We need a fixed-wing mapping drone, sold as a set with its own launcher. The buyer is a hire firm that sends kit out to survey crews. Every week someone new sets it up on stubble, gravel or a dusty farm track, knocks it about in a van and brings it back. There's no runway, often only a small clearing to come down in, and no power or compressed air on site. This is a premium product, so reliability and quick repair matter more than the last bit of cost, but don't waste money. Plan on 120 sets a year.

It has to carry up to 1 kg of camera. The usual one is 110 x 65 x 36 mm, weighs 500 g, has a 1/4-20 tripod socket and looks down through a 60 mm window. I want two hours in the air with the full 1 kg. The firm already owns chargers for 14.8 V packs, so stay with that voltage, with a motor rated at 600 W. The aircraft should take a 4 g pull-up. Aim for 4.7 kg at take-off and 10 kg for the launcher.

Everything must pack into a van bay 1.7 m long. Getting a launch ready mustn't need any pull by hand above 100 N, and nobody should be able to fire it by accident. The camera has to survive the landing. When something does break, the hire desk should be able to swap it without sending the whole aircraft back to us.

The designer's answer:

**What the launch has to deliver**

I start with the aircraft at its worst. My mass estimate is 5.3 kg with the 500 g camera, so 5.8 kg, or 57 N, with the full payload. A conventional tail would be easier to trim, but it is a long boom for a hire crew to break. I take a flying wing with two elevons and a pusher propeller, which also leaves the nose free for the camera. The planform gives 0.67 m². At a lift coefficient of 1.0 it needs √(57 / (0.5 × 1.225 × 0.67)) = 11.8 m/s to fly. Nobody throws 5.8 kg that fast, so it needs a rail.

Compressed gas would bring a bottle or a compressor. Latex elastics wound by hand need neither. Eight tubes pull 700 N at 145% stretch and, taken as linear, about 145 N at the end of the 1.96 m stroke. That is (700 + 145)/2 × 1.96 = 828 J, less 27 J for the climb. With a 1.8 kg trolley the speed is √(2 × 801 / 7.6) = 14.5 m/s, slightly less for the tubes' own mass. The margin over 11.8 m/s is about 1.2.

**Holding, winding and letting go**

The rope winds on a 40 mm drum core in two layers, so the torque is 700 N × 26 mm = 18.2 N m. A 20:76 gear pair and a 135 mm crank bring that to 36 N at the hand, before friction. A plain ratchet would leave the crank loaded whenever the pawl is lifted. I therefore clamp the ratchet between friction discs with the crank's own thread: the load tightens it, and cranking back releases it.

The trolley is latched and pinned while the elastics are off the pulleys. They are then lifted over the pulleys' open ends one at a time, at about 70 N each by estimate, and the winch does the rest. The release hook's face is an arc about its pivot, so the pull cannot turn it open. An 8 mm ball-lock pin blocks it; a plain pin would stay in its hole by its weight alone.

After release the trolley has to stop. I size its stop for 16 m/s, a little above the launch speed, at which it carries 230 J. A friction brake would need setting, and hirers won't set it. Two polyamide ropes at 34 N/mm together stretch √(2 × 230 / 34,000) = 116 mm, and about 4 mm more for the elastics' remaining pull. They peak near 4 kN, and an overrun of 150 mm would do. Firing without an aircraft is forbidden, but it will still happen, and the trolley then keeps all 828 J. That takes √(2 × 828 / 34,000) = 221 mm and 4 mm for the remaining pull, so with a fifth in reserve the overrun is 270 mm. The ropes then peak at 7.7 kN together, so they and their anchors must be proved at 10 kN.

**The rail and its fold**

The rail is a 90 x 40 mm box in 6063 with 2.5 mm walls and a V-edged track 51 mm wide. At 300 m a year I accept an extrusion die, because a separate track would have to be screwed on straight. The V wheels turn at 16 / 0.01525 = 1,050 rad/s, or 10,000 rpm. Sealed 608 bearings allow about 19,000 rpm and keep grit out. A trolley fired empty reaches 30 m/s and just about that limit, so its wheels need checking afterwards.

Each pulley takes 700 N at 33.5 mm from the rail's side. That is 23.5 N m, or 139 MPa in the 12 mm stainless axle, against about 240 MPa yield.

One piece 2.48 m long won't go in the van, so the rail folds in the middle. The pin lies 102 mm below the track. The elastics' combined pull passes above it, so winding presses the joint shut. Two milled keys line up the track. Folded, the launcher is at most 1.6 m long.

**Wings that come off**

Each wing slides onto a 16 mm and an 8 mm carbon tube and is held by an aluminium tongue with M3 screws. The servo plug engages by itself. At 4 g and 5.8 kg, with lift following chord, one panel lifts 69 N at 354 mm from the root, which is 24.6 N m. The 16 x 14 mm tube then sees 148 MPa. At the rib where the tube ends, the spar carries 15.8 N m. Over 34 mm between its 10 x 1 mm carbon caps that is 46 MPa; I carry 60 MPa in case the lift sits further out.

For the skins I weigh laminate against formed polycarbonate. Laminate is lighter and stiffer. Polycarbonate, 0.8 mm on the body and 0.7 mm on the wings, springs back from knocks, needs only simple forming tools and is repeatable at 120 sets. I choose toughness and pay in mass. Stiffness comes from laser-cut plywood ribs, frames and spars, tabbed together so that they locate themselves. Small fittings are sintered nylon, since injection tools for some thirty shapes would not pay at this volume. It allows hollow shapes, provided the powder can get out.

**Moving surfaces and motor**

Each elevon swings 20° either way. At 25 m/s, with a hinge coefficient of 0.3, it needs 383 Pa × 0.032 m² × 0.05 m × 0.3 = 0.18 N m. Through a 19 mm arm and a lever of 25.4 mm, the 0.5 N m servo gives the elevon about 0.65 N m at peak and 0.3 N m continuously.

The 700 KV motor needs 39 A for 0.53 N m, so 575 W at 14.8 V. The controller and connectors are rated at 60 A. The heavy leads run on the right and the motor's signal lead on the left. An arming plug in the belly breaks the motor circuit from outside.

**Coming down in a clearing**

A belly landing needs a long approach and drags the lens through stubble. I use a 1.7 m parachute. Two springs, 26 N together over 40 mm, store 0.5 J and throw the 200 g pack out at about 2 m/s. While the hatch is shut they put about 14 N on the latch, 20.5 mm from its shaft; at a friction of 0.3 it needs 0.09 N m. Its servo gives 0.1 N m continuously and 0.22 N m at peak, and the peak has to cover the suction over the hatch in flight.

The bridle turns the aircraft on its back, so the window stays off the ground. Descent is about 7.2 m/s with a drag coefficient of 0.8. I allow 17 g at touchdown, an estimate, which puts 167 N on a 1 kg camera. It hangs from an 8 mm nylon cheek: 167 N × 36.5 mm gives 18 MPa across the screw hole. The winglet tips touch first, so each winglet comes off by loosening two set screws. The tips stand only 0.12 m above the cover, and 17 g takes 7.2² / (2 × 167) = 0.155 m of even braking, so the parachute must grow, with the tub that its pack now fills, until drop tests stay within 17 g.

**Building and repairing it**

The plywood skeleton is glued into the lower shell, and the upper shell closes over a glass tape along the nose. The boards hang face down and are reached through two belly covers with six screws each. The battery and camera lie under one cover with a thumb screw. Each servo has its own screwed cover. The wings go on after the body is fitted out, and the blades last. On the launcher, rope eyes and strops go on as their posts are screwed down, so they cannot jump off.

**Check against the brief**

- 1 kg camera: the usual body fits with 2.5 mm to spare behind it, so a heavier one can't be longer. The cheek's 18 MPa at 1 kg and 17 g can double at the hole's edge, to 36 MPa against about 45 MPa for sintered nylon. So the cheek, the 2 mm tray floor and the silicone mounts are to be tested at 17 g, and the balance in flight with the extra 500 g in the nose.
- Two hours: to be tested, and it may be short. A lithium polymer pack that fills the bay holds 296 Wh and would demand a lift-to-drag ratio of 15 at 16 m/s. A heavier one would cost launch speed, so I take lithium-ion pouch cells, made up to the same size. At about 240 Wh/kg, 1.5 kg holds 24 Ah, or 355 Wh. Using 80% of that leaves 142 W on average. After 8 W for avionics and at 55% drive efficiency, it needs a ratio of 12.4; if flight shows less, the bay must grow.
- 14.8 V and 600 W: met.
- 4 g: the tube's 148 MPa and the caps' 60 MPa are well within the 600 MPa or so that such carbon bears in compression; the glued joints are to be tested.
- Mass: missed. I estimate 5.3 kg for the aircraft and 11.6 kg for the launcher, with 0.5 kg of stakes besides. Polycarbonate skins and plywood are the main cause in the aircraft. The overrun for empty firing costs the launcher 0.3 kg. A larger parachute will add to the aircraft, as would a larger pack. Will the buyer accept it, or prefer laminate skins that break sooner?
- 1.7 m bay: met, at most 1.6 m folded; a wing with its winglet is 1.2 m corner to corner.
- 100 N by hand: 36 N at the crank; the 70 N lift is to be tested.
- Accidental firing: to be tested. With the pin in, the hook cannot turn, and the pin's balls hold it under the rail's top wall until its button is pressed.
- No site power: met, since the launcher is wound by hand. Small clearing: the parachute drop is to be tested.
- Camera survives the landing: missed. Even braking over the tips' 0.12 m takes 7.2² / (2 × 0.12) = 216 m/s², or 22 g, against the 17 g allowed. To stay within 17 g the aircraft may come down at 6.3 m/s at most, which takes 57 / (0.5 × 1.225 × 0.8 × 6.3²) = 2.93 m², so a canopy of about 1.95 m and a tub for nearly a third more pack. Where that tub finds its room has to be worked out. The tips also touch 0.8 m behind the camera, so the nose can pitch down with little of that braking; the payload cover needs a crushable pad, still to be sized.
- Repair by the hire desk: met for wings, winglets, wing servos, boards and camera. A wing servo's lead runs to a plug glued into the root rib and would have to be cut, so it has a second plug under the servo's cover. A cracked body shell is a factory job, because it is bonded. With the first sets the desk therefore gets a spare body with wiring, motor and parachute fitted.
- Stubble, gravel, dust and the van: to be tested. Wheel and pulley bearings are sealed, but the winch is open below and grit can reach its gears.
- Cost: not costed; the set must be priced at 120 a year before release.

The weakest point is recoil. The 700 N acts about 0.42 m above the rear foot, which is 294 N m. The whole set weighs 166 N and would need a lever of 1.8 m to balance that, yet most of it sits near the rear. The head will lift unless it is tied to the ground, so each set needs a line and two steel stakes, 10 mm thick and 400 mm long, which are still to be added to the model. The line runs from the head's carrying loop to the first stake. An 80 kg person on the foot plate gives about 785 × 0.6 = 470 N of grip, 230 N too little, so the second stake goes through the plate's window. Both must be proved on stubble, gravel and farm track before the first hire.

Next, and all of it holds up the release:

1. Prove the brake ropes and anchors at 10 kN, then fire empty, tied and staked.
2. Enlarge the parachute and its tub and size the cover's crushable pad, none of which the model that follows has yet, then drop the aircraft with a dummy camera.
3. Measure flight power, price the set, then put mass to the buyer.

design.py (build123d, millimetres) builds the pieces and their assembly, and ends with product, the parts list, where each made piece names the folder of its shop programs. Its other words: bodies: what moves as one, the first standing still; joins: how the copies of a body hold; joints: a tree, each at 0 in the pose drawn; stops: copies that meet at the end of a range; loops: pins that close a linkage; couples: gears, screws, belts and cables; followers: pushed along until they touch; springs: their two ends; cables: drawn only; order: each copy with the way it comes from, and how far; show: about six seconds of the product at work; yearly: how many are made in a year; spec: the ratings, loads, sizes and flows of such a product; drives: what moves each axis; tools: tool points with their payload. Part 1 of 5:

FILE: design.py
"""Flying-wing mapping drone on its folding elastic catapult."""

import math
from bisect import bisect
from functools import cache

from build123d import *


# ---------------------------------------------------------------- Aircraft: x aft from the nose, y to the right wing, z up from the wing plane
SHELL, SKIN = 0.8, 0.7
BOND, PARTING = 0.12, 0.09  # glue line, and half of the one between upper and lower skin
TIGHT = 0.03  # a hole that takes a pressed pin or ring is so much smaller
PLY, WEB_PLY = 3, 2
TAB_PLAY = 0.2  # a slot is so much larger than its tab
TAPE_W, TAPE_T = 20, 0.25  # glass tape inside the leading edges
REFLEX = 0.5  # the section is fuller above at the front and below at the rear
ROOT, KINK, TIP, ROOT_GAP = 255, 485, 1070, 0.3
# Inside of the skins: y, leading edge, trailing edge, height above, depth below, rise of the trailing edge
BODY = [(0, 1, 680, 62, 46, 0), (25, 11, 676, 60, 44, 0), (50, 45, 666, 54, 39, 0), (75, 88, 652, 45, 33, 0), (100, 119, 639, 38, 28, 0),
        (140, 148, 621, 31, 24, 0), (195, 177, 609, 28, 22, 0), (ROOT, 209, 604, 26, 20, 0)]
WING = [BODY[-1], (KINK, 346, 616, 17, 12, 0), (TIP, 688, 858, 10, 7, 5)]
# Winglet: leading edge x, y, z; chord; cant; rise of the trailing edge
WINGLET = [(688, TIP + ROOT_GAP, 0, 170, 0, 5), (698, 1086, 2, 161, 16, 5), (715, 1102, 10, 146, 42, 4), (738, 1113, 28, 128, 68, 2), (780, 1122, 64, 112, 77, 0),
           (830, 1132, 108, 95, 77, 0), (880, 1142, 151, 79, 77, 0), (905, 1146, 170, 66, 77, 0), (928, 1149, 181, 50, 77, 0)]
WINGLET_WALL, WINGLET_PINS, WINGLET_PIN_Z, WINGLET_PIN_D, TIP_BLOCK = 1.3, (746, 790), 2.5, 5, 22
WINGLET_SCREWS, INSERT_Z = ((WINGLET_PINS[0], TIP - 9), (WINGLET_PINS[1], TIP + 7)), 5.8

HINGE_AT, HINGE_Z, HINGE_GAP, STRIP = 0.75, 7.4, 0.8, 0.2  # elevon hinge, at the upper skin
ELEVON_GAP, ELEVON_EDGE, ELEVON_BEVEL, ELEVON_WEDGE, ELEVON_THROW = 3, 1.2, 26, 13, 20
SERVO_X, SERVO_Y, SERVO_Z, SERVO = -62, 2, -6.4, (30, 35, 10)  # shaft, measured from the hinge line
SERVO_MID, SERVO_EARS, SERVO_EAR_Y, SERVO_ARM = -70, 38, 28, 19
SERVO_PLUG, SERVO_PLUG_AT = (26, 8, 4), (-71, 12)  # connector in the servo's lead, taped onto its case
ROD_Y, ROD_D, ROD_BEND, ROD_LEG, CLEVIS = 45.5, 2, 3, 8, 18  # linkage under the wing
LID, LID_Y, LID_SCREWS = (54, 70), 28, (-3, 59)  # servo cover
HORN_X, HORN_DEEP = (14, 34), 4

FRONT_FRAME, MAIN_FRAME, REAR_FRAME, KEEL_Y, ROOT_RIB_Y, THRUST_Y = 74, 380, 530, 60, 250, 160
JOINERS, JOINER_END = ((394, 16), (518, 8)), 403  # x and diameter
SPAR, SPAR_CAP, OUTER_RIB_Y, RIB_NOSE, THRUST_BLOCK = ((296, ROOT), (728, TIP)), (10, 1), 780, 14, (574, 24)
# Tabs that locate the skeleton: z of the middle, height
KEEL_TABS, MAIN_TAB, REAR_TAB, THRUST_TAB, SPAR_TAB, STOP_TAB, FLAT_TAB = ((3, 12), (4, 24)), (13, 8), (0, 8), (0, 8), (3, 16), (-14, 14), 30
RETAINER_X, RETAINER_Z, RETAINER, RETAINER_SPIGOT, TONGUE_W = 345, 8, (22, 16, 18), (16, 7), 12
PLUG_X, PLUG = 440, (14, 7)  # servo plug at each root
CROSSING_X, LEAD_Y = 370, 112  # cable ways across the body and along it

COVER, COVER_HALF, COVER_NOSE, SEAM, LEDGE, COVER_SCREW_X = (85, 376), 50, 35, 0.4, 5, 367
COVER_RIB, COVER_RIB_IN, COVER_RIB_REAR, COVER_RIB_Z, COVER_BOWS = (1.2, 6), 9, 28, 42.5, (140, 190, 240, 290)  # ribs under the cover
FINGER_X, FINGER = 321, (16, 14)  # notches at both sides of the cover
HATCH, HATCH_HALF, HATCH_Z, TUB_FLOOR, TUB_WALL, CORD_X = (405, 511), 82, 27.5, -17, 1.2, 425
PACK_H, PRESSER_D = 32, 60  # the packed parachute, and the foot under the hatch that holds it down
WELL_Y, WELL_Z, EJECT = 30, -28.8, 40  # wells of the ejector springs, and their stroke
WELL_RIB = (2.4, 8)  # from each well to the tub's walls: thickness, and depth at its ends
LATCH_X, LATCH_Z, LATCH_ARM, LATCH_EARS, LATCH_UNDER, LATCH_TURN = 393.5, 33.7, 62, (-19.2, 8.6), 45.5, 110
LATCH_LID_X, LATCH_LID_HALF, LATCH_LID_SCREW = 385, 33, 28  # cover over the latch servo
LENS_X, LENS_RING, LENS_Z, WINDOW = 156, 72, -57, 60
CAMERA, CAMERA_X, DECK_Z, DAMPERS, DAMPER_H, TRAY = (110, 65, 36), 153, -15, (72, 78), 8, 2
TRAY_BORE, TRAY_COLLAR, TRAY_CHEEK, CAMERA_SCREW = 60, (84, 4), 8, 12.7
BATTERY, BATTERY_X, FLOOR_Z, STRAPS, STRAP_W, STOP_T, STOP_H = (140, 78, 70), 287, -33, (250, 324), 20, 6, 34
BOARD_X, SHELF_W, SHELF_T, SHELF_Z, SHELF_BOSS, SHELF_RIB = 282, 70, 2, 14, 8, 4  # the boards hang face down from their trays
BAY_X, BAY_Y, BAY_LEDGE, BAY_LAP, BAY_SCREW = (236, 346), (69, 233), 4, 5, 5  # covers in the belly under them
XT60, XT60_PITCH, XT60_DEEP, BATTERY_SOCKET, ARMING_Y = (15.6, 8.2, 16), 7.2, 7, (185, 41), 200
BOARD_W, BOARD_T, BOARD_PITCH, BOARD_ROWS = 66, 1.6, 58, (78, 118, 130, 170, 182, 222)
PITOT, PITOT_D, PITOT_LENGTH, PITOT_HOLDER_X = (15, -82, -8), 7, 145, 148
PUCK, WHIP = (196, -132), (364, -164)
BRIDLE_HOLE = (412, 225)  # where the cords enter the belly

THRUST_Z, POD_R, POD_WALL, POD_END = 26, 23, 1.5, 704
# Motor pod: x, top, radius, flare, angle of the flare from the top
POD = [(517, 22, 19, 10, 100), (535, 35, 20, 13, 105), (560, 42, 21, 15, 110), (590, 46, 22, 15, 118), (620, 49, 23, 13, 126), (650, 49, 23, 9, 132),
       (672, 49, 23, 3, 135), (688, 48.8, 22.8, 0, 135)]
SCOOP, SCOOP_Z, SCOOP_W = (535, 604), 33, 14
ESC, ESC_X, LEAD_HOLE_X = (58, 26, 11), 605, 553
MOTOR_X, MOTOR_D, MOTOR_L, MOTOR_BASE, MOTOR_CIRCLE, MOTOR_VENT = 661, 35, 42, 10, 25, 6  # 35 mm outrunner face: four M3 on 25
MOUNT_D, MOUNT_T, MOUNT_ARM, MOUNT_EYE, MOUNT_THREAD, MOUNT_ANGLES = 42, 6, 8, 9, (4.8, 5.6), (0, 90, 180)
DOG, TOMMY_Z, TOMMY_D = (8, 1.5), 16.5, 3  # flats that drive the yoke, and the hole to tighten the spinner by
YOKE_X, YOKE, YOKE_WEB, BLADE_Y, BLADE_ROOT, BLADE_PIN_Z = 707, (54, 14, 12), 2, 20, (9, 8), 6.55
# Blade: distance from its pin, chord, thickness, pitch angle, inward bow
BLADE = [(11, 7.5, 6.5, 0, 0), (29, 19, 5, 24, 0), (48, 30, 4, 26, 2), (66, 34, 3.6, 23, 3), (85, 33, 3.2, 20, 5), (104, 28, 2.6, 17, 7), (122, 20, 2, 15, 9), (141, 7, 1.2, 13, 11)]
SPINNER = [(9, 0), (9, 8), (8, 14), (5, 20), (2, 22)]

# ---------------------------------------------------------------- Catapult: x aft along the rail from its head, z up from the track
SLOPE, HEAD_Z, NOSE = 10.5, 834.9, (-235, 0, 80)
RAIL_L, RAIL_W, RAIL_H, RAIL_WALL, FOLD_X, FOLD_Z, END_T, END_TOP = 2480, 40, 90, 2.5, 1190, -102, 5, 17
TRACK_W, TRACK_T, TRACK_V = 51, 5, 2
PORT_D, PORT_SMALL, PORT_PITCH, PORTS, PORT_FIRST, PORT_NEAR, PORT_Z, TOP_PORT_D = 60, 45, 115, 7, 235, 135, -47, 24  # measured from the fold
BLOCK, BLOCK_Z, LUG_R, BLOCK_HOLES, NOTCH_L = (62, 34.6), (15, 58), 9, ((22, 46), (50, 30)), 66  # hinge blocks inside the rail
KEY_X, KEY_Z, KEY_LEAD, BLOCK_R = (-10, 14), (80, 96), 1.5, 5.5  # key on each hinge block, which lines up the track at the fold
LEG, LEG_WALL, LEG_PIVOT, LEG_SPLAY, LEG_LEAN, LEG_HEEL, LEG_PAD, FOOT_R = 25, 2, (12.5, 43, -135), 30, 2, 30, 2.4, 11
BRACKET_L, BRACKET_ARM, BRACKET_TOE, BRACKET_R = 45, 14, 14, 9
BRACKET_SCREWS = [(x, y) for x in (13, 37) for y in (-11.5, 11.5)]  # through the rail's floor, close to its side walls
LEG_LOCK, LEG_LOCK_T, LEG_LOCK_Z, LOCK_T, LOCK_SHIM = (66, 30), 8, -108, 5, 1.2
LOCK_TAIL = (42, 12, 16)  # thumb tail of the middle lock: length, width, angle
PULLEY_X, PULLEY_Z, PULLEY_D, PULLEY_CORE, PULLEY_L, PULLEY_FLANGE, PULLEY_GAP = 228, -58, 62, 38, 58, 5, 4.5
AXLE_THREAD, PIN_THREAD = 14, 12  # depth of the tapped ends of the pulley axle and the winch pins
BRACKET_THREAD, BACK_THREAD, COVER_THREAD, HUB_THREAD, SPINNER_THREAD = (11.5, 13.5), (11, 14), (7, 9), (16.5, 19), (11, 13)  # tapped and drilled depths
LOCK_THREAD, CAP_THREAD, STOP_THREAD = (15, 17), (9, 11), (11, 13)
FOLD_BORE, LEG_BORE, YOKE_BORE, ROLLER_BORE, GRIP_BORE, PULLEY_LAND, WHEEL_EYE = 8.03, 12.2, 5.02, 10.1, 10.2, 22, 19
PADS, PAD = ((34, -60), (1828, -47)), (20, 44, 2)
ANCHOR_AT, ANCHOR_D, ANCHOR_T, KEEPER_PITCH = (2335, -56), 40, 3, 33
ANCHOR_HUB, ANCHOR_GROOVE, ANCHOR_BORE, RAIL_BORE = 15, 8, 6.6, 12
ELASTIC_D, ELASTICS, SHACKLE_X, ROPE_Z, ROPE_D = 12, 4, 1820, -157, 4
STROP_D, STROP_L, BRAKE_ROPE_D = 2.5, 48, 7

BUFFER, BUFFER_Z = 15, 9
TROLLEY_Z, TROLLEY_T, WHEELS_X, WHEEL_Y, STROKE, TAIL_R = 11, 6, (300, 420), 41, 1960, 12
OVERRUN, OVERTRAVEL = 270, 2  # room for the brake ropes to stretch, even when fired empty, and travel past the hook
ELASTIC_EYE, BRAKE_EYE = (268, 53.5), (360, 66)
EYE_D, EYE_NECK, EYE_FLANGE = 28, (16, 8), 4  # posts under the trolley plate
WHEEL_D, WHEEL_H, WHEEL_Z, WHEEL_TOP_D, WHEEL_CONE, WHEEL_LAND, WHEEL_PLAY = 36, 17, -9, 28, 6, 3, 0.07
SEAT_SCREWS, SEAT_T, SEAT_FOOT, HOOK_W, HOOK_TOE = [(x, y) for x in (302, 346) for y in (-10, 10)], 2.5, 7, 18, 15
SEAT_SLOT, SEAT_SLOT_W, SEAT_GAP = (427, 590), 36, SHELL + 0.1
PEDESTAL, PEDESTAL_W, SEAT_ARM, ARM_WALL = (403, 603), 44, 44, 2
SEAT_PLAN = [(285, 26), (400, 62), (520, 150), (598, 174), (604, 60)]
RELEASE_X, RELEASE_BASE, RELEASE_T, RELEASE_HUB, RELEASE_TAIL, RELEASE_TURN = 2445, (-14, 35), 5, 13, 14, 30
RELEASE_W, RELEASE_STOP_D, HOOK_RAMP = 48, 5, (22, 35)  # the ramp: length and angle
CATCH_D, CATCH_W, CATCH_STUD = 13, 9, 13  # cam follower CF5
SAFETY_AT, SAFETY_EYE_Z, RELEASE_SCREWS, SPRING_PINS, RELEASE_LEVER = 22, 7, ((22, -12), (27, 12)), ((0, -15), (31, -15)), (46, 85)

POST_X, POST_RAKE, POST, FOOT_BAR = 2450, 31.5, (50, 40), (60, 220, 40)
FOOT_PLATE, FOOT_HINGE_Y, LEAF, LEAF_T, KNUCKLE_R, LEAF_HOLES = (220, 200, 3), 70, (22, 40), 1.5, 3, (14, 24)
# Winch: x square to the post, z up along it
WINCH_W, WINCH_T, WINCH_BACK, WINCH_BOLTS, COVER_T, COVER_R = 56, 5, (12, -165, -20), (-38, -130), 1.5, 2
WINCH_SIDE = [(25, -20), (98, 16), (162, 3), (190, -52), (168, -158), (25, -165)]
BACK_SCREWS, ROPE_PORT = (-55, -115), 16
DRUM_AT, ROLLER_AT, PAWL_AT, PAWL_SPRING_Z, MESH_ANGLE = (122, -55), (62, -102), (87, -130), -152, -75
PAWL_PLAY = 0.5  # end play between its spacers
MODULE, PINION_TEETH, WHEEL_TEETH, BACKLASH, GEAR_T, GEAR_CIRCLE = 1.5, 20, 76, 0.1, 8, 56
JOURNAL, BUSH_D, BUSH_FLANGE, BUSH_T, END_PLAY, CAP_D, CAP_T = 16, 22, 38, 3, 0.2, 24, 4
DRUM_D, DRUM_CORE, DRUM_HUB, DRUM_Y = 76, 40, 30, (-16, -10, 23)
KNOT_AT, KNOT_W, ROPE_HOLE = (14, 8, 16), 12, 5  # notch in the drum's core for the rope's knot, and the cross hole under it
RATCHET, RATCHET_TEETH, RATCHET_T, RATCHET_Y, LINING_T, BRAKE_D = (20, 24), 16, 5, 10, 2, 34
CRANK_R, CRANK_T, CRANK_Y, CRANK_ANGLE, CRANK_FLATS, GRIP = 135, 8, 42, -150, 13, (26, 79.5)
STOP_SCREW, BACK_OFF = (6, 30), 0.5  # the crank hub unscrews so far, up to the head of a shoulder screw

X, Y, Z = Vector(1, 0, 0), Vector(0, 1, 0), Vector(0, 0, 1)
UP = (Align.CENTER, Align.CENTER, Align.MIN)
DOWN = (Align.CENTER, Align.CENTER, Align.MAX)
SIDES = (-1, 1)  # left, right


def sin(degrees):
    return math.sin(math.radians(degrees))


def cos(degrees):
    return math.cos(math.radians(degrees))


def tan(degrees):
    return math.tan(math.radians(degrees))


def polar(radius, degrees, about=(0, 0)):
    return about[0] + radius * cos(degrees), about[1] + radius * sin(degrees)


def turn(point, degrees):
    return point[0] * cos(degrees) - point[1] * sin(degrees), point[0] * sin(degrees) + point[1] * cos(degrees)


def both(half):
    """A symmetric outline from its half at positive y."""
    return [(x, -y) for x, y in half] + half[::-1]


def facing(point, way, across=None):
    """A place at a point, with its z along a direction."""
    way = Vector(way).normalized()
    across = across or (Y if abs(way.X) > 0.9 else X)
    return Plane(point, (across - way * across.dot(way)).normalized(), way).location


def spot(place, *point):
    return (place * Pos(*point)).position


def heading(place, way):
    return spot(place, *way) - place.position


def span(x, y, z):
    """A block between limits."""
    return Solid.make_box(x[1] - x[0], y[1] - y[0], z[1] - z[0], Plane((x[0], y[0], z[0])))


def rod(d, place, start, end):
    return Solid.make_cylinder(d / 2, end - start, Plane(place * Pos(0, 0, start)))


def column(outline, z0=-100, z1=100):
    """An outline in plan, drawn up through the aircraft."""
    return Solid.extrude(outline.faces()[0].moved(Pos(0, 0, z0)), Z * (z1 - z0))


def turned(profile):
    """A piece revolved from (radius, z) corners."""
    with BuildPart() as piece:
        with BuildSketch(Plane.XZ):
            Polygon(*profile, align=None)
        revolve(axis=Axis.Z)
    return piece.part


def tapped_hole(place, d, core, depths):
    """A blind thread and the drilled hole under it, along z of the place."""
    return rod(d, place, 0, depths[0]) + rod(core, place, 0, depths[1])


def ring(bore, outside, length, edge=0.0):
    with BuildPart() as piece:
        Cylinder(outside / 2, length, align=UP)
        if edge:
            chamfer(piece.edges().filter_by(GeomType.CIRCLE), edge)
        if bore:
            Hole(bore / 2)
    return piece.part


# ---------------------------------------------------------------- Places that follow from the sizes
RAIL = Pos(0, 0, HEAD_Z) * Rot(0, SLOPE, 0)
AIR = RAIL * Pos(NOSE)
FOLD = RAIL * Pos(FOLD_X, 0, FOLD_Z)
WINCH = RAIL * Pos(POST_X, 0, -RAIL_H) * Rot(0, -POST_RAKE, 0)
RELEASE = RAIL * Pos(RELEASE_X, 0, 0)
POST_L = (WINCH.position.Z - FOOT_BAR[2]) / cos(POST_RAKE - SLOPE)
FOOT = Pos(spot(WINCH, 0, 0, -POST_L).X, 0, 0)
FOOT_AXIS = FOOT * Pos(FOOT_BAR[0] / 2 + KNUCKLE_R, 0, FOOT_PLATE[2] + KNUCKLE_R)
CATCH_R = CATCH_D / 2 + OVERTRAVEL - RELEASE_BASE[0]  # from the hook's pivot to the latched roller
CATCH_X = RELEASE_X - CATCH_R - STROKE
TROLLEY_FRONT = END_T + BUFFER + OVERRUN
PINION_AT = polar(MODULE * (PINION_TEETH + WHEEL_TEETH) / 2, MESH_ANGLE, DRUM_AT)
INSIDE = WINCH_W / 2 - 0.5 - END_PLAY  # half the length between the bushes
HINGE_ENDS = [(r[1] + HINGE_AT * (r[2] - r[1]), r[0]) for r in WING[1:]]
SWEEP = math.degrees(math.atan2(HINGE_ENDS[1][0] - HINGE_ENDS[0][0], TIP - KINK))
ROD_Z = SERVO_Z - SERVO_ARM
BOARD_Z = SHELF_Z - SHELF_BOSS
HATCH_X, EJECTOR_Z = sum(HATCH) / 2, TUB_FLOOR + TUB_WALL
PACK_TOP = EJECTOR_Z + TUB_WALL + PACK_H
STOP_XS = [BATTERY_X + k * (BATTERY[0] + 1 + STOP_T) / 2 for k in SIDES]
MOTOR = facing((MOTOR_X, 0, THRUST_Z), X)
PROP = facing((YOKE_X, 0, THRUST_Z), X)
LATCH = Pos(LATCH_X, 0, LATCH_Z) * Rot(0, 0, 90)


def hinge(side=1):
    """On the elevon's hinge line: x square to it and aft, z up; side * y runs outward."""
    return Pos(HINGE_ENDS[0][0], side * KINK, HINGE_Z) * Rot(0, 0, -side * SWEEP)


def flipped(side):
    """Turns a piece that is symmetric in z over for the left wing."""
    return Rot(0 if side > 0 else 180, 0, 0)


def leg_pivot(side):
    """On a leg's pivot: z outward along it, x aft."""
    x, y, z = LEG_PIVOT
    return facing((x, side * y, z), (0, side * cos(LEG_SPLAY), sin(LEG_SPLAY)))


def leg_place(side):
    """On a leg's pivot: z down the leg, y along the pivot."""
    down = Vector(-sin(LEG_LEAN), side * sin(LEG_SPLAY) * cos(LEG_LEAN), -cos(LEG_SPLAY) * cos(LEG_LEAN))
    return facing(leg_pivot(side).position, down)


LEG_L = spot(RAIL * leg_place(1), 0, 0, 0).Z - FOOT_R
LEG_L = LEG_L / -heading(RAIL * leg_place(1), Z).Z - 4  # from the pivot to the tube's lower end
STOP_UP = LEG / 2 + 4.05
STOP_AFT = (STOP_UP + STOP_UP * sin(LEG_LEAN)) / cos(LEG_LEAN)


def axle(point, y, way=1):
    """On a shaft of the winch, with z toward the right (or the left) side."""
    return facing((point[0], y, point[1]), Y * way)


# ---------------------------------------------------------------- The aircraft's surface
@cache
def body_curve(column_number):
    """Stations, values and curvatures of a cubic spline through one column of BODY, across both sides."""
    ys = [-r[0] for r in BODY[:0:-1]] + [r[0] for r in BODY]
    vs = [r[column_number] for r in BODY[:0:-1] + BODY]
    bends = [0.0] * len(ys)
    for _ in range(60):
        for i in range(1, len(ys) - 1):
            a, b = ys[i] - ys[i - 1], ys[i + 1] - ys[i]
            bends[i] = (6 * ((vs[i + 1] - vs[i]) / b - (vs[i] - vs[i - 1]) / a) - a * bends[i - 1] - b * bends[i + 1]) / (2 * (a + b))
    return ys, vs, bends


def body_row(y):
    values = []
    for k in range(1, 6):
        ys, vs, bends = body_curve(k)
        i = min(max(bisect(ys, y) - 1, 0), len(ys) - 2)
        h = ys[i + 1] - ys[i]
        t = (y - ys[i]) / h
        values.append(vs[i] * (1 - t) + vs[i + 1] * t + h * h / 6 * (((1 - t) ** 3 - 1 + t) * bends[i] + (t**3 - t) * bends[i + 1]))
    return values


def wing_row(y):
    a, b = WING[:2] if abs(y) < KINK else WING[1:]
    return [u + (v - u) * (abs(y) - a[0]) / (b[0] - a[0]) for u, v in zip(a[1:], b[1:])]


def row(y):
    return body_row(y) if abs(y) <= ROOT else wing_row(y)


def fullness(s):
    """NACA four-digit thickness at a share of the chord, 1 at its thickest."""
    return 2.969 * math.sqrt(s) - 1.26 * s - 3.516 * s**2 + 2.843 * s**3 - 1.036 * s**4


def foil(s, y, side):
    """A point on the inside of the upper (1) or lower (-1) skin."""
    lead, trail, above, below, rise = row(y)
    return Vector(lead + s * (trail - lead), y, side * (above if side > 0 else below) * fullness(s) * (1 + side * REFLEX * (0.3 - s)) + rise * s + side * PARTING)


def normal(s, y, side):
    along = foil(s + 1e-6, y, side) - foil(max(s - 1e-6, 0), y, side) if s else Z * side
    return along.normalized().cross(foil(s, y + 0.5, side) - foil(s, y - 0.5, side)).normalized() * side


def share(x, y):
    lead, trail = row(y)[:2]
    return max((x - lead) / (trail - lead), 1e-4)


def height(x, y, side=1, out=0.0):
    """Height of the surface that lies so far outside the skin's inside."""
    s = share(x, y)
    return foil(s, y, side).Z + out / normal(s, y, side).Z


def on_skin(x, y, out, side=1):
    """A place on that surface, with z along its normal."""
    return facing((x, y, height(x, y, side, out)), normal(share(x, y), y, side))


def off_skin(s, y, side, out):
    """A point so far outside the skin's inside, in the plane of its span station."""
    n = normal(s, y, side)
    return foil(s, y, side) + Vector(n.X, 0, n.Z) * (out / (n.X**2 + n.Z**2))


def section(y, side, out=0.0, end=1.0, start=0.0):
    """The curve from the leading edge aft, at a span station."""
    return Edge.make_spline([off_skin(start + (end - start) * (1 - cos(180 * k / 24)) / 2, y, side, out) for k in range(25)], parameters=list(range(25)))


def closed(*parts):
    """A wire through curves and points in turn, joined by straight lines."""
    ends = [(p @ 0, p @ 1) if isinstance(p, Edge) else (p, p) for p in parts]
    edges = []
    for part, (_, end), (start, _) in zip(parts, ends, ends[1:] + ends[:1]):
        edges += [part] * isinstance(part, Edge) + ([Edge.make_line(end, start)] if (start - end).length > 1e-6 else [])
    return Wire(edges)


BODY_STATIONS = [ROOT * k / 17 for k in range(-17, 18)]
WING_STATIONS = [ROOT + ROOT_GAP, KINK, TIP]


def skin(stations, side, wall, ruled):
    """One moulded half, from the leading edge to the trailing edge."""
    wires = []
    for y in stations:
        outer, inner = section(y, side, wall), section(y, side)
        wires.append(closed(outer, inner @ 1 + X * wall / 2, inner.reversed()))
    return Solid.make_loft(wires, ruled)


def layer(xs, ys, side, inner, outer):
    """A patch between two surfaces that follow the skin."""
    wires = []
    for i in range(13):
        x = xs[0] + (xs[1] - xs[0]) * i / 12
        across = [ys[0] + (ys[1] - ys[0]) * k / 20 for k in range(21)]
        curves = [[Vector(x, y, out(x, y) if callable(out) else height(x, y, side, out)) for y in across] for out in (inner, outer)]
        wires.append(closed(Edge.make_spline(curves[0], parameters=list(range(21))), Edge.make_spline(curves[1][::-1], parameters=list(range(21)))))
    return Solid.make_loft(wires)


def wing_room(y0, y1, gap, end=HINGE_AT):
    """The hollow of the outer wing panel, a gap inside its skins."""
    return Solid.make_loft([closed(section(y, 1, -gap, end), section(y, -1, -gap, end).reversed()) for y in (y0, y1)], True)


def nose_tape(stations, ruled, bed=BOND):
    """Laid up inside the lower skin's leading edge; the upper skin closes onto its free half, so the seam is a lap."""
    wires = []
    for y in stations:
        ends = {side: min((k / 1000 for k in range(1, 150)), key=lambda s: abs((foil(s, y, side) - foil(0, y, side)).length - TAPE_W / 2)) for side in SIDES}
        shares = [(side, ends[side] * (k / 8) ** 2) for side in SIDES for k in range(1, 9)[::side]]
        faces = [[off_skin(s, y, side, -gap) for side, s in shares] for gap in (bed, bed + TAPE_T)]
        wires.append(closed(*[Edge.make_spline(points[::way], parameters=[*range(8), *range(9, 17)]) for points, way in zip(faces, (1, -1))]))
    return Solid.make_loft(wires, ruled)


def left(piece):
    with BuildPart() as mirrored:
        add(mirror(piece, Plane.XZ, mode=Mode.PRIVATE))
    return mirrored.part


# ---------------------------------------------------------------- Centre body
def cover_plan(grow, rear=0.0):
    with BuildSketch() as plan:
        Polygon(*both([(COVER[0] - grow, COVER_HALF + grow), (COVER[1] + grow - rear, COVER_HALF + grow)]), align=None)
        fillet(plan.vertices().group_by(Axis.X)[0], COVER_NOSE + grow)
        fillet(plan.vertices().group_by(Axis.X)[-1], 8 + max(grow, -4))
    return plan.sketch


def hatch_plan(grow):
    with BuildSketch() as plan:
        with Locations((sum(HATCH) / 2, 0)):
            RectangleRounded(HATCH[1] - HATCH[0] + 2 * grow, 2 * (HATCH_HALF + grow), 12 + grow)
    return plan.sketch


def finger_plan(grow, sides=SIDES):
    with BuildSketch() as plan:
        with Locations(*[(FINGER_X, side * (COVER_HALF + SEAM)) for side in sides]):
            RectangleRounded(FINGER[0] + 2 * grow, FINGER[1] + 2 * grow, 6 + grow)
    return plan.sketch


def latch_lid_plan(grow, rear):
    with BuildSketch() as plan:
        Polygon(*both([(LATCH_LID_X - grow, LATCH_LID_HALF + grow), (rear, LATCH_LID_HALF + grow)]), align=None)
        fillet(plan.vertices().group_by(Axis.X)[0], 5 + grow)
    return plan.sketch


def bay_plan(grow, side=1):
    with BuildSketch() as plan:
        with Locations((sum(BAY_X) / 2, side * sum(BAY_Y) / 2)):
            RectangleRounded(BAY_X[1] - BAY_X[0] + 2 * grow, BAY_Y[1] - BAY_Y[0] + 2 * grow, 8 + grow)
    return plan.sketch


ARMING_X = MAIN_FRAME - XT60[1] / 2
ARMING = facing((ARMING_X, ARMING_Y, height(ARMING_X, ARMING_Y, -1, SHELL + 1)), -Z)
BATTERY_PLUG = facing((BATTERY_SOCKET[0], KEEL_Y + PLY - XT60[2], BATTERY_SOCKET[1]), -Y)


def upper_openings():
    with BuildSketch() as plan:
        add(cover_plan(SEAM))
        add(hatch_plan(SEAM))
        with Locations((HATCH[1], 0)):
            RectangleRounded(8, 34, 2.5)  # hatch hinge
        add(finger_plan(0))
        add(latch_lid_plan(SEAM, HATCH[0]))
        with Locations((LEAD_HOLE_X, 0)):
            SlotOverall(30, 22, rotation=90)  # leads to the motor pod
        with Locations(PUCK, WHIP, *[(RETAINER_X, side * (ROOT_RIB_Y - PLY - RETAINER[1] / 2)) for side in SIDES]):
            Circle(3.25)
    return plan.sketch


def lower_openings():
    with BuildSketch() as plan:
        with Locations((LENS_X, 0)):
            Circle(WINDOW / 2 + 2)
        with Locations(*[(BRIDLE_HOLE[0], side * BRIDLE_HOLE[1]) for side in SIDES]):
            SlotOverall(24, 7)
        for side in SIDES:
            add(bay_plan(SEAM, side))
        with Locations((ARMING_X, ARMING_Y)):
            RectangleRounded(XT60[1] + 1, XT60[0] + 1, 2.2)
    return plan.sketch


def make_upper_shell():
    with BuildPart() as shell:
        add(skin(BODY_STATIONS, 1, SHELL, False))
        extrude(upper_openings(), 100, dir=Z, mode=Mode.SUBTRACT)
    return shell.part


def make_lower_shell():
    with BuildPart() as shell:
        add(skin(BODY_STATIONS, -1, SHELL, False))
        extrude(lower_openings(), 100, dir=-Z, mode=Mode.SUBTRACT)
        add(rod(PITOT_D + 0.5, facing(PITOT, X), 0, PITOT_LENGTH), mode=Mode.SUBTRACT)
    return shell.part


def make_body_tape():
    with BuildPart() as tape:
        add(nose_tape(BODY_STATIONS[1:-1], False, 5 * BOND))
        add(rod(PITOT_D + 0.5, facing(PITOT, X), 0, PITOT_LENGTH), mode=Mode.SUBTRACT)
    return tape.part


# Frames and ribs stand upright between the skins. Each is given by one face in plan, on the right side.
def spar_x(y):
    (x0, y0), (x1, y1) = SPAR
    return x0 + (x1 - x0) * (y - y0) / (y1 - y0)


def hinge_x(y, ahead=0.0):
    return HINGE_ENDS[0][0] + (y - KINK) * tan(SWEEP) - ahead / cos(SWEEP)


def rib_line(y, start, end):
    return (start, y + PLY), (end, y + PLY)


def wing_rib_line(y, end):
    return rib_line(y, row(y + PLY)[0] + RIB_NOSE, end)


def frame_line(x, half):
    return (x, -half), (x, half)


SPAR_SWEEP = math.degrees(math.atan2(SPAR[1][0] - SPAR[0][0], TIP - ROOT))
WING_BAY = ROOT + ROOT_GAP + PLY, TIP - TIP_BLOCK - 0.2  # from the root rib to the tip block
WEBS = {"front frame": frame_line(FRONT_FRAME, KEEL_Y + PLY),
        "main frame": frame_line(MAIN_FRAME, ROOT_RIB_Y - PLY),
        "rear frame": frame_line(REAR_FRAME, ROOT_RIB_Y - PLY),
        "keel": rib_line(KEEL_Y, FRONT_FRAME + PLY, MAIN_FRAME),
        "body rib": rib_line(ROOT_RIB_Y - PLY, 211, 584),
        "thrust rib": rib_line(THRUST_Y, REAR_FRAME + PLY, THRUST_BLOCK[0] + 16),
        "root rib": rib_line(ROOT + ROOT_GAP, 216, 584),
        "joiner rib": wing_rib_line(JOINER_END - PLY, 590),
        "kink rib": wing_rib_line(KINK - PLY, 596),
        "outer rib": wing_rib_line(OUTER_RIB_Y, hinge_x(OUTER_RIB_Y, HINGE_GAP / 2 + WEB_PLY + 0.1)),
        "spar": [(spar_x(y), y) for y in (WING_BAY[0] + 1.5, WING_BAY[1])],
        "rear web": [(hinge_x(y, HINGE_GAP / 2 + WEB_PLY), y) for y in (KINK + 1, WING_BAY[1])]}


def web_place(name, side=1, thick=PLY):
    a, b = [Vector(x, side * y) for x, y in WEBS[name]]
    along = (b - a).normalized()
    return Plane(a - along.cross(Z) * (thick if side < 0 else 0), along, along.cross(Z)).location


def web_edge(name, side, faces, gap=BOND, straight=False):
    """Points along a frame or rib, a gap inside one skin at each of the faces named; x runs along it from its start."""
    a, b = [Vector(p) for p in WEBS[name]]
    place, length = web_place(name), (b - a).length
    runs = [length * (1 - cos(180 * k / 32)) / 2 for k in range(33)] if name in ("keel", "body rib", "root rib") else [length * k / 24 for k in range(25)]
    if straight:
        runs = sorted({0, length / 2, length * 0.75, length, length * max((KINK - a.Y) / (b.Y - a.Y), 0)})
    return [(u, side * min(side * height(*tuple(spot(place, u, 0, w))[:2], side, -gap) for w in faces)) for u in runs]


def web_outline(name, thick=PLY, straight=False):
    """The outline of a frame or rib, a glue line inside the skins."""
    edges = [web_edge(name, side, (0, thick), straight=straight) for side in SIDES]
    with BuildSketch() as outline:
        with BuildLine():
            for points in edges:
                (Polyline if straight else Spline)(*points)
            for k in (0, -1):
                Line(edges[0][k], edges[1][k])
        make_face()
    return outline.sketch


def web(name, holes=(), windows=(), tabs=(), slots=(), thick=PLY, straight=False):
    """Holes are (at, z, diameter), windows (at, z, length, height, radius), tabs (at, z, height) and slots (at, length, z, height); at is x on a rib and y on a frame."""
    start = WEBS[name][0][name.endswith("frame")]
    with BuildPart() as plate:
        with BuildSketch():
            add(web_outline(name, thick, straight))
            for at, z, high in tabs:
                with Locations((at - start, z)):
                    Rectangle(2 * PLY, high)
            for at, z, d in holes:
                with Locations((at - start, z)):
                    Circle(d / 2, mode=Mode.SUBTRACT)
            for at, z, length, high, radius in windows:
                with Locations((at - start, z)):
                    RectangleRounded(length, high, radius, mode=Mode.SUBTRACT)
            for at, length, z, high in slots:
                with Locations((at - start, z)):
                    Rectangle(length + TAB_PLAY, high + TAB_PLAY, mode=Mode.SUBTRACT)
        extrude(amount=thick)
    return plate.part


SLEEVE_HOLES = [(x, 0, d + 2.2) for x, d in JOINERS]
ROOT_SLOTS = [(RETAINER_X, RETAINER_SPIGOT[0], RETAINER_Z + PLY / 2, RETAINER_SPIGOT[1]), (PLUG_X, PLUG[0], 0, PLUG[1])]
SHELF_SLOT = (BOARD_X, FLAT_TAB, SHELF_Z - SHELF_T / 2, SHELF_T)


def make_front_frame():
    return web("front frame", windows=[(0, 6, 56, 44, 15)], slots=[(side * (KEEL_Y + PLY / 2), PLY, *KEEL_TABS[0]) for side in SIDES])


def make_main_frame():
    ways = [(side * y, z, length, high, 5) for side in SIDES for y, z, length, high in ((LEAD_Y, 12, 40, 22), (195, 8, 60, 20))]
    tabs, slots = [(side * (ROOT_RIB_Y - PLY), *MAIN_TAB) for side in SIDES], [(side * (KEEL_Y + PLY / 2), PLY, *KEEL_TABS[1]) for side in SIDES]
    return web("main frame", [(-30, 22, 12)], ways, tabs, slots)


def make_rear_frame():
    tabs, slots = [(side * (ROOT_RIB_Y - PLY), *REAR_TAB) for side in SIDES], [(side * (THRUST_Y + PLY / 2), PLY, *THRUST_TAB) for side in SIDES]
    return web("rear frame", (), [(side * (LEAD_Y - 12), -5, 44, 12, 5) for side in SIDES], tabs, slots)


def make_keel_rib():
    windows = [(BOARD_X, -10, 100, 28, 10), (BOARD_X, 29, 100, 16, 7), (185, 14, 44, 26, 8)]
    tabs = [(x, *tab) for x, tab in zip((FRONT_FRAME + PLY, MAIN_FRAME), KEEL_TABS)]
    slots = [SHELF_SLOT, (LENS_X, FLAT_TAB, DECK_Z + PLY / 2, PLY), (BATTERY_SOCKET[0], XT60[0], BATTERY_SOCKET[1], XT60[1]), *[(x, STOP_T, *STOP_TAB) for x in STOP_XS]]
    return web("keel", [(CROSSING_X, 12, 12)], windows, tabs, slots)


def make_body_rib():
    slots = [*ROOT_SLOTS, SHELF_SLOT, (MAIN_FRAME + PLY / 2, PLY, *MAIN_TAB), (REAR_FRAME + PLY / 2, PLY, *REAR_TAB)]
    return web("body rib", SLEEVE_HOLES, [(BOARD_X, -3, 70, 16, 7)], slots=slots)


def make_thrust_rib():
    return web("thrust rib", tabs=[(REAR_FRAME + PLY, *THRUST_TAB)])


@cache
def make_right_thrust_block():
    """Fills the trailing edge where the catapult's hook pushes, and leads the thrust into its rib and both skins."""
    start, wide = THRUST_BLOCK
    ends = [[section(y, side, -BOND, 0.992, share(start, y)) for side in SIDES] for y in (THRUST_Y - wide / 2, THRUST_Y, THRUST_Y + wide / 2)]
    with BuildPart() as block:
        add(Solid.make_loft([closed(upper, lower.reversed()) for lower, upper in ends]))
        add(span((start - 1, WEBS["thrust rib"][1][0]), (THRUST_Y - TAB_PLAY / 2, THRUST_Y + PLY + TAB_PLAY / 2), (-20, 20)), mode=Mode.SUBTRACT)
    return block.part


def make_left_thrust_block():
    return left(make_right_thrust_block())


def make_floor():
    start = STOP_XS[0] - STOP_T / 2 - 5
    with BuildPart() as floor:
        with BuildSketch():
            Polygon(*both([(start, KEEL_Y), (MAIN_FRAME, KEEL_Y)]), align=None)
            with Locations(*[(x, side * (BATTERY[1] / 2 + 1)) for x in STRAPS for side in SIDES]):
                RectangleRounded(STRAP_W + 2, 3, 0.5, mode=Mode.SUBTRACT)
            with Locations((BATTERY_X, 0)):
                RectangleRounded(36, 56, 10, mode=Mode.SUBTRACT)
            with Locations(*[(x, 0) for x in STOP_XS]):
                Rectangle(STOP_T + TAB_PLAY, FLAT_TAB + TAB_PLAY, mode=Mode.SUBTRACT)
        extrude(amount=PLY)
    return floor.part


def make_battery_stop():
    """Spans the keel ribs, and takes the battery's 160 N at launch."""
    with BuildPart() as stop:
        with BuildSketch():
            Rectangle(2 * KEEL_Y, STOP_H, align=(Align.CENTER, Align.MIN))
            Rectangle(FLAT_TAB, 2 * PLY)
            with Locations((0, STOP_TAB[0] - FLOOR_Z - PLY)):
                Rectangle(2 * (KEEL_Y + PLY), STOP_TAB[1])
        extrude(amount=STOP_T)
    return stop.part


def make_camera_deck():
    with BuildPart() as deck:
        with BuildSketch():
            Rectangle(DAMPERS[0] + 24, 2 * KEEL_Y)
            Rectangle(FLAT_TAB, 2 * (KEEL_Y + PLY))
            Circle(34, mode=Mode.SUBTRACT)
            with GridLocations(*DAMPERS, 2, 2):
                Circle(1.7, mode=Mode.SUBTRACT)
        extrude(amount=PLY)
    return deck.part


def make_camera_tray():
    """The aircraft comes down on its back, and the camera then hangs from the cheek."""
    with BuildPart() as tray:
        with BuildSketch():
            RectangleRounded(DAMPERS[0] + 14, DAMPERS[1] + 10, 6)
            Circle(TRAY_BORE / 2, mode=Mode.SUBTRACT)
            with GridLocations(*DAMPERS, 2, 2):
                Circle(1.7, mode=Mode.SUBTRACT)
        extrude(amount=TRAY)
        with BuildSketch():
            Circle(TRAY_COLLAR[0] / 2)
            Circle(TRAY_BORE / 2, mode=Mode.SUBTRACT)
        extrude(amount=-TRAY_COLLAR[1])
        with BuildSketch(Plane.XZ.offset(CAMERA[1] / 2)):
            Polygon((-26, 0), (26, 0), (16, TRAY + CAMERA[2] / 2 + 9), (-16, TRAY + CAMERA[2] / 2 + 9), align=None)
            with Locations((0, TRAY + CAMERA[2] / 2)):
                Circle(3.4, mode=Mode.SUBTRACT)  # 1/4-20 tripod screw
        extrude(amount=TRAY_CHEEK)
    return tray.part


def make_lens_ring():
    with BuildPart() as hood:
        with Locations((LENS_X, 0, 0)):
            add(turned([(WINDOW / 2 - 4, LENS_Z), (LENS_RING / 2 - 4, LENS_Z), (LENS_RING / 2 - 1, LENS_Z + 3), (LENS_RING / 2, LENS_Z + 8), (LENS_RING / 2, -25),
                        (WINDOW / 2 + 1, -25), (WINDOW / 2 + 1, LENS_Z + 2), (WINDOW / 2 - 4, LENS_Z + 2)]))
        add(layer((LENS_X - 40, LENS_X + 40), (-40, 40), -1, SHELL + BOND, lambda x, y: 0), mode=Mode.SUBTRACT)
    return hood.part


def bay_layer(inner, outer):
    return layer((COVER[0] - 9, COVER[1] + 6), (-KEEL_Y, KEEL_Y), 1, inner, outer)


COVER_SCREW = on_skin(COVER_SCREW_X, 0, SHELL)


def make_cover_rim():
    floor = height(FINGER_X, COVER_HALF) - 7  # of the cups in which a fingertip gets under the cover
    with BuildPart() as rim:
        add(bay_layer(-8, -BOND))
        add(column(cover_plan(7, 4)), mode=Mode.INTERSECT)
        add(bay_layer(-10, -2.7) & column(cover_plan(4, 4)), mode=Mode.SUBTRACT)  # leaves a stiffening flange
        add(rod(9, COVER_SCREW, -8, -2))
        add(column(cover_plan(-LEDGE, 12)), mode=Mode.SUBTRACT)
        add(rod(4, COVER_SCREW, -9, 1), mode=Mode.SUBTRACT)
        for side in SIDES:
            add(column(finger_plan(1.4, [side]), floor - 1.2) - bay_layer(-1, lambda x, y: 120))
            add(column(finger_plan(0, [side]), floor), mode=Mode.SUBTRACT)
        with Locations(BATTERY_PLUG):
            Box(XT60[0] + 0.6, XT60[1] + 0.6, XT60[2], align=DOWN, mode=Mode.SUBTRACT)
    return rim.part


def cover_ribs():
    """A frame and bows that hold the cover's arch against the suction over the body; they pass above the battery's straps."""
    with BuildPart() as ribs:
        with BuildSketch(Plane.XY.offset(COVER_RIB_Z)):
            add(cover_plan(-COVER_RIB_IN, COVER_RIB_REAR))
            add(cover_plan(-COVER_RIB_IN - COVER_RIB[0], COVER_RIB_REAR), mode=Mode.SUBTRACT)
            with Locations(*[(x, 0) for x in COVER_BOWS]):
                Rectangle(COVER_RIB[0], 2 * (COVER_HALF - COVER_RIB_IN) - COVER_RIB[0])
        extrude(amount=30)
        add(bay_layer(-COVER_RIB[1], SHELL / 2), mode=Mode.INTERSECT)
    return ribs.part


def make_payload_cover():
    tongue = on_skin(COVER[0] + LEDGE, 0, 0)
    with BuildPart() as cover:
        add(bay_layer(-BOND + 0.05, SHELL))
        add(column(cover_plan(0)), mode=Mode.INTERSECT)
        add(cover_ribs())
        with BuildSketch(Plane(tongue * Rot(90, 0, 0))):
            Polygon((-3, -4.9), (5, -4.9), (8, 0), (2, 0), (2, -3.4), (-3, -3.4), align=None)  # tongue under the rim
        extrude(amount=8, both=True)
        add(rod(3.4, COVER_SCREW, -3, 1), mode=Mode.SUBTRACT)
    return cover.part


def hatch_layer(inner, outer):
    return layer((HATCH[0] - 8, HATCH[1] + 10), (-HATCH_HALF - 9, HATCH_HALF + 9), 1, inner, outer)


HATCH_AXIS = facing((HATCH[1], 0, HATCH_Z), Y)
WELLS = [Pos(HATCH_X, side * WELL_Y, 0) for side in SIDES]
LATCH_LID_SCREWS = [on_skin(LATCH_X, side * LATCH_LID_SCREW, SHELL) for side in SIDES]
# Wire, outside diameter, fitted length, free length, active coils. The pair gives 26 N and 0.5 J: the 200 g pack leaves at 2 m/s
EJECTOR_SPRING = (1, 17, round(EJECTOR_Z - WELL_Z), 53, 6.5)


def well_rib():
    """Under the tub's floor, it carries a spring's thrust to the front and rear walls"""
    reach = (HATCH[1] - HATCH[0]) / 2 - 2
    half = [(reach, TUB_FLOOR - WELL_RIB[1]), (reach, TUB_FLOOR)]
    with BuildPart() as rib:
        with BuildSketch(Plane.XZ):
            Polygon((0, WELL_Z - TUB_WALL), *half, *[(-x, z) for x, z in half[::-1]], align=None)
        extrude(amount=WELL_RIB[0] / 2, both=True)
    return rib.part


def make_parachute_tub():
    with BuildPart() as tub:
        add(column(hatch_plan(-2), TUB_FLOOR))
        add(hatch_layer(-1.2, lambda x, y: 120), mode=Mode.SUBTRACT)
        add(hatch_layer(-2.2, -BOND) & column(hatch_plan(4.5)))  # flange
        add(span((MAIN_FRAME + PLY, HATCH[0] + 3), (-LATCH_LID_HALF, LATCH_LID_HALF), (LATCH_Z - 5, LATCH_Z)))  # shelf for the latch servo
        for place in LATCH_LID_SCREWS:
            add(rod(6, place, -9, -SHELL - BOND + 0.05))
            add(rod(1.7, place, -8, 0), mode=Mode.SUBTRACT)
        for place in WELLS:
            add(place * well_rib())
            add(rod(EJECTOR_SPRING[1] + 1 + 2 * TUB_WALL, place, WELL_Z - TUB_WALL, TUB_FLOOR))
            add(rod(EJECTOR_SPRING[1] + 1, place, WELL_Z, 0), mode=Mode.SUBTRACT)
            add(rod(2, place, WELL_Z - TUB_WALL, 0), mode=Mode.SUBTRACT)  # keeper cord
        add(column(hatch_plan(-2 - TUB_WALL), EJECTOR_Z), mode=Mode.SUBTRACT)
        for side in SIDES:
            cheek = sorted((side * 10.3, side * 16))
            add(rod(6, HATCH_AXIS, *cheek))
            add(span((HATCH[1] - 3, HATCH[1] + 3), cheek, (HATCH_Z - 5, HATCH_Z)))
        add(rod(6.8, HATCH_AXIS, -10.3, 10.3), mode=Mode.SUBTRACT)
        add(rod(2.1, HATCH_AXIS, -17, 17), mode=Mode.SUBTRACT)
        with Locations(LATCH * Pos(sum(LATCH_EARS) / 2, 0, 0)):
            Box(23.4, 12.8, 12, mode=Mode.SUBTRACT)
        for x in LATCH_EARS:
            add(rod(1.7, LATCH * Pos(x, 0, 0), -6, 0), mode=Mode.SUBTRACT)
    return tub.part


def make_ejector():
    """The pack lies in this tray. Two springs throw it up, and a cord through each keeps tray and spring with the aircraft"""
    with BuildPart() as tray:
        extrude(hatch_plan(-2.3 - TUB_WALL), 4)
        add(column(hatch_plan(-2.3 - 2 * TUB_WALL), TUB_WALL), mode=Mode.SUBTRACT)
        with Locations(*WELLS):
            Cone(EJECTOR_SPRING[1] / 2 - 2.5, EJECTOR_SPRING[1] / 2 - 1.2, 4, align=DOWN)
            Hole(1)
    return tray.part


def make_ejector_spring():
    return coil(*EJECTOR_SPRING)


def presser():
    """Ribs and a foot under the hatch, through which the pack pushes it open"""
    with BuildPart() as ribs:
        with BuildSketch(Plane.XZ):
            Polygon((HATCH[0] + 6, 60), (HATCH[0] + 6, 35), (CORD_X, PACK_TOP), (HATCH_X + PRESSER_D / 2, PACK_TOP), (HATCH[1] - 6, 24), (HATCH[1] - 6, 60), align=None)
        extrude(amount=0.8, both=True)
        with Locations((HATCH_X, 0, PACK_TOP)):
            Box(1.2, 2 * HATCH_HALF - 40, 40, align=UP)
            Cylinder(PRESSER_D / 2, 1.2, align=UP)
        add(hatch_layer(SHELL / 2, lambda x, y: 120), mode=Mode.SUBTRACT)
    return ribs.part


def make_parachute_hatch():
    with BuildPart() as hatch:
        add(hatch_layer(-BOND + 0.05, SHELL))
        add(column(hatch_plan(0)), mode=Mode.INTERSECT)
        add(presser())
        add(rod(6, HATCH_AXIS, -10, 10))
        add(rod(10, Pos(HATCH[0] + 9, 0, 0), height(HATCH[0] + 4, 0), LATCH_UNDER - 0.05))  # pad under the latch arm
        add(rod(7, on_skin(HATCH[0] + 9, 0, 0), 0.2, 2))
        for side in SIDES:
            add(span((HATCH[1] - 4, HATCH[1] + 4), sorted((side * 10, side * 16.4)), (0, 50)), mode=Mode.SUBTRACT)
            add(span((CORD_X - 5, CORD_X + 5), sorted((side * (HATCH_HALF - 18), side * (HATCH_HALF + 1))), (0, 50)), mode=Mode.SUBTRACT)  # bridle
        add(rod(2.4, HATCH_AXIS, -11, 11), mode=Mode.SUBTRACT)
    return hatch.part


def make_latch_cover():
    with BuildPart() as cover:
        add(layer((MAIN_FRAME, HATCH[0] + 5), (-LATCH_LID_HALF - 5, LATCH_LID_HALF + 5), 1, -BOND + 0.05, SHELL))
        add(layer((MAIN_FRAME + 1, LATCH_LID_X + 1.8), (6 - LATCH_LID_HALF, LATCH_LID_HALF - 6), 1, -6.5, SHELL / 2))  # rib
        add(column(latch_lid_plan(0, HATCH[0] - SEAM)), mode=Mode.INTERSECT)
        add(rod(13, LATCH, 0, 20), mode=Mode.SUBTRACT)
        for place in LATCH_LID_SCREWS:
            add(rod(2.4, place, -3, 1), mode=Mode.SUBTRACT)
    return cover.part

def make_latch_arm():
    with BuildPart() as arm:
        for z, inset in ((0, 0), (3, 0.5), (5.5, 3)):
            with BuildSketch(Plane.XY.offset(z)):
                with Locations((LATCH_ARM / 2 - 5, 0)):
                    Ellipse(LATCH_ARM / 2 + 5 - inset, 12 - inset)
        loft()
        add(rod(4.8 - 2 * TIGHT, Pos(), 0, LATCH_Z + 13.8 - LATCH_UNDER), mode=Mode.SUBTRACT)  # 21-tooth servo spline
        add(rod(2.3, Pos(), 0, 6), mode=Mode.SUBTRACT)
        add(rod(4.6, Pos(), 4, 6), mode=Mode.SUBTRACT)
    return arm.part


def make_board_tray():
    """Tabbed into keel rib and body rib; y runs outward."""
    with BuildPart() as tray:
        with BuildSketch():
            with Locations((0, (KEEL_Y + ROOT_RIB_Y) / 2)):
                Rectangle(FLAT_TAB, ROOT_RIB_Y - KEEL_Y)
                Rectangle(SHELF_W, ROOT_RIB_Y - KEEL_Y - 2 * PLY)
            with Locations(*[(0, (a + b) / 2) for a, b in zip(BOARD_ROWS[::2], BOARD_ROWS[1::2])]):
                RectangleRounded(BOARD_PITCH - 12, 42, 8, mode=Mode.SUBTRACT)
        extrude(amount=SHELF_T)
        with Locations(*[(side * (SHELF_W - SHELF_RIB) / 2, (KEEL_Y + ROOT_RIB_Y) / 2) for side in SIDES]):
            Box(SHELF_RIB, ROOT_RIB_Y - KEEL_Y - 2 * PLY, SHELF_BOSS - 0.3, align=UP)
        with Locations(*[(side * BOARD_PITCH / 2, y) for y in BOARD_ROWS for side in SIDES]):
            Cylinder(3.5, SHELF_BOSS, align=UP)
            Cylinder(1.2, SHELF_BOSS, align=UP, mode=Mode.SUBTRACT)
    return tray.part


BAY_SCREWS = [on_skin(x, y, SHELL, -1) for x in (BAY_X[0] + BAY_SCREW, BAY_X[1] - BAY_SCREW) for y in (BAY_Y[0] + 10, sum(BAY_Y) / 2, BAY_Y[1] - 10)]


def belly_layer(inner, outer):
    return layer((BAY_X[0] - 10, BAY_X[1] + 10), (BAY_Y[0] - 10, BAY_Y[1] + 10), -1, inner, outer)


@cache
def make_right_bay_rim():
    """Glued inside the belly; its flange stiffens the edge of the opening."""
    with BuildPart() as rim:
        add(belly_layer(-7, -BOND))
        add(column(bay_plan(BAY_LAP)), mode=Mode.INTERSECT)
        add(belly_layer(-8, -1.7) & column(bay_plan(BAY_LAP - 2)), mode=Mode.SUBTRACT)
        add(column(bay_plan(-BAY_LEDGE)), mode=Mode.SUBTRACT)
        for place in BAY_SCREWS:
            add(rod(6, place, -7, -SHELL - 0.3))
            add(rod(1.7, place, -8, 0), mode=Mode.SUBTRACT)
    return rim.part


def make_left_bay_rim():
    return left(make_right_bay_rim())


@cache
def make_right_bay_cover():
    with BuildPart() as cover:
        add(belly_layer(-BOND + 0.05, SHELL))
        add(column(bay_plan(0)), mode=Mode.INTERSECT)
        for place in BAY_SCREWS:
            add(rod(2.4, place, -3, 1), mode=Mode.SUBTRACT)
    return cover.part


def make_left_bay_cover():
    return left(make_right_bay_cover())


def circuit_board(length):
    with BuildPart() as board:
        with BuildSketch():
            RectangleRounded(BOARD_W, length + 8, 2)
            with GridLocations(BOARD_PITCH, length, 2, 2):
                Circle(1.6, mode=Mode.SUBTRACT)
        extrude(amount=BOARD_T)
    return board.part


def make_power_board():
    return circuit_board(BOARD_ROWS[3] - BOARD_ROWS[0])


def make_pitot_holder():
    reach = -PITOT[1] - KEEL_Y - PLY
    with BuildPart() as holder:
        with BuildSketch():
            Circle(6)
            Polygon((0, -4), (reach, -7), (reach, 9), (0, 4), align=None)
            Circle(PITOT_D / 2 + 0.1, mode=Mode.SUBTRACT)
        extrude(amount=14)
    return holder.part


def make_retainer_block():
    """Takes the tongue that ties wing to body; z = 0 is the tongue's underside, and the spigot at +y stands in the rib."""
    mouth = RETAINER[1] / 2 + PLY
    with BuildPart() as block:
        with Locations((0, 0, 3)):
            Box(*RETAINER)
        with BuildSketch(Plane.XZ.offset(-mouth)):
            with Locations((0, PLY / 2)):
                Rectangle(*RETAINER_SPIGOT)
        extrude(amount=PLY)
        with Locations((0, 0, PLY / 2)):
            Box(TONGUE_W + 0.4, 2 * mouth, PLY + 0.3, mode=Mode.SUBTRACT)
        chamfer(block.faces().sort_by(Axis.Y)[-1].inner_wires()[0].edges(), 0.8)
        with Locations((0, 0, 3 + RETAINER[2] / 2)):
            CounterBoreHole(1.7, 3.1, 1.5)
    return block.part


RETAINER_YS = (ROOT_RIB_Y - PLY - RETAINER[1] / 2, ROOT + ROOT_GAP + PLY + RETAINER[1] / 2)


def make_retainer_tongue():
    pitch = RETAINER_YS[1] - RETAINER_YS[0]
    with BuildPart() as tongue:
        with BuildSketch():
            SlotOverall(pitch + 16, TONGUE_W, rotation=90)
        extrude(amount=PLY)
        with GridLocations(0, pitch, 1, 2):
            Hole(1.5)  # M3
    return tongue.part


# ---------------------------------------------------------------- Motor pod and propeller
def pod_body(wall):
    wires = []
    for x, top, radius, flare, angle in POD:
        reach = [radius - wall + flare * math.exp(-(((min(a, 360 - a) - angle) / 32) ** 2)) for a in range(0, 360, 15)]
        points = [Vector(x, r * sin(a), top - radius + r * cos(a)) for r, a in zip(reach, range(0, 360, 15))]
        wires.append(Wire([Edge.make_spline(points[12:] + points[:12], periodic=True, parameters=list(range(25)))]))
    return Solid.make_loft(wires)


def scoop_body(wall, start):
    sizes = ((start, SCOOP_W, 14), (SCOOP[1], SCOOP_W - 5, 12))
    return Solid.make_loft([Wire.make_ellipse(w - wall, h - wall, Plane((x, 0, SCOOP_Z), Y, X)) for x, w, h in sizes], True)


MOUNT_SCREWS = [Rot(0, 0, a) * facing((POD_R, 0, MOUNT_T / 2), X) for a in MOUNT_ANGLES]
MOUNT = MOTOR * Pos(0, 0, -MOUNT_T)


def make_motor_pod():
    """Air from the scoop passes the controller, the mount and the motor and leaves at the open end; from below, the bell lies in the free stream."""
    axis = facing((0, 0, THRUST_Z), X)
    with BuildPart() as pod:
        add(pod_body(0))
        add(scoop_body(0, SCOOP[0]))
        add(scoop_body(POD_WALL, SCOOP[0] - 0.1) - span((0, 700), (-20, 20), (0, SCOOP_Z + 4)), mode=Mode.SUBTRACT)
        add(pod_body(POD_WALL), mode=Mode.SUBTRACT)
        add(span((ESC_X - 22, ESC_X + 22), (-25, 25), (THRUST_Z - 2, THRUST_Z)) & pod_body(POD_WALL / 2))  # shelf for the controller
        add(layer((POD[0][0] - 5, POD[-1][0] + 2), (-45, 45), 1, SHELL + BOND, lambda x, y: -40), mode=Mode.SUBTRACT)
        add(rod(2 * POD_R, axis, POD[-1][0] - 1, POD_END) - rod(2 * (POD_R - POD_WALL), axis, 0, POD_END))
        add(span((600, POD_END - 8), (-15, 15), (-5, 11)), mode=Mode.SUBTRACT)
        for a, screw in zip(MOUNT_ANGLES, MOUNT_SCREWS):
            place, half = MOUNT * Rot(0, 0, a), (MOUNT_ARM + 0.3) / 2
            add(span((MOTOR_D / 2 + 0.5, 30), (-half - 2, half + 2), (-4, MOUNT_T)).moved(place) & pod_body(POD_WALL / 2))  # seat for an arm of the mount
            add(span((0, MOUNT_D / 2 + 0.05), (-half, half), (0, MOUNT_T + 1)).moved(place), mode=Mode.SUBTRACT)
            add([rod(2.8, MOUNT * screw, -3, 0), rod(5.5, MOUNT * screw, 0, 5)], mode=Mode.SUBTRACT)
    return pod.part
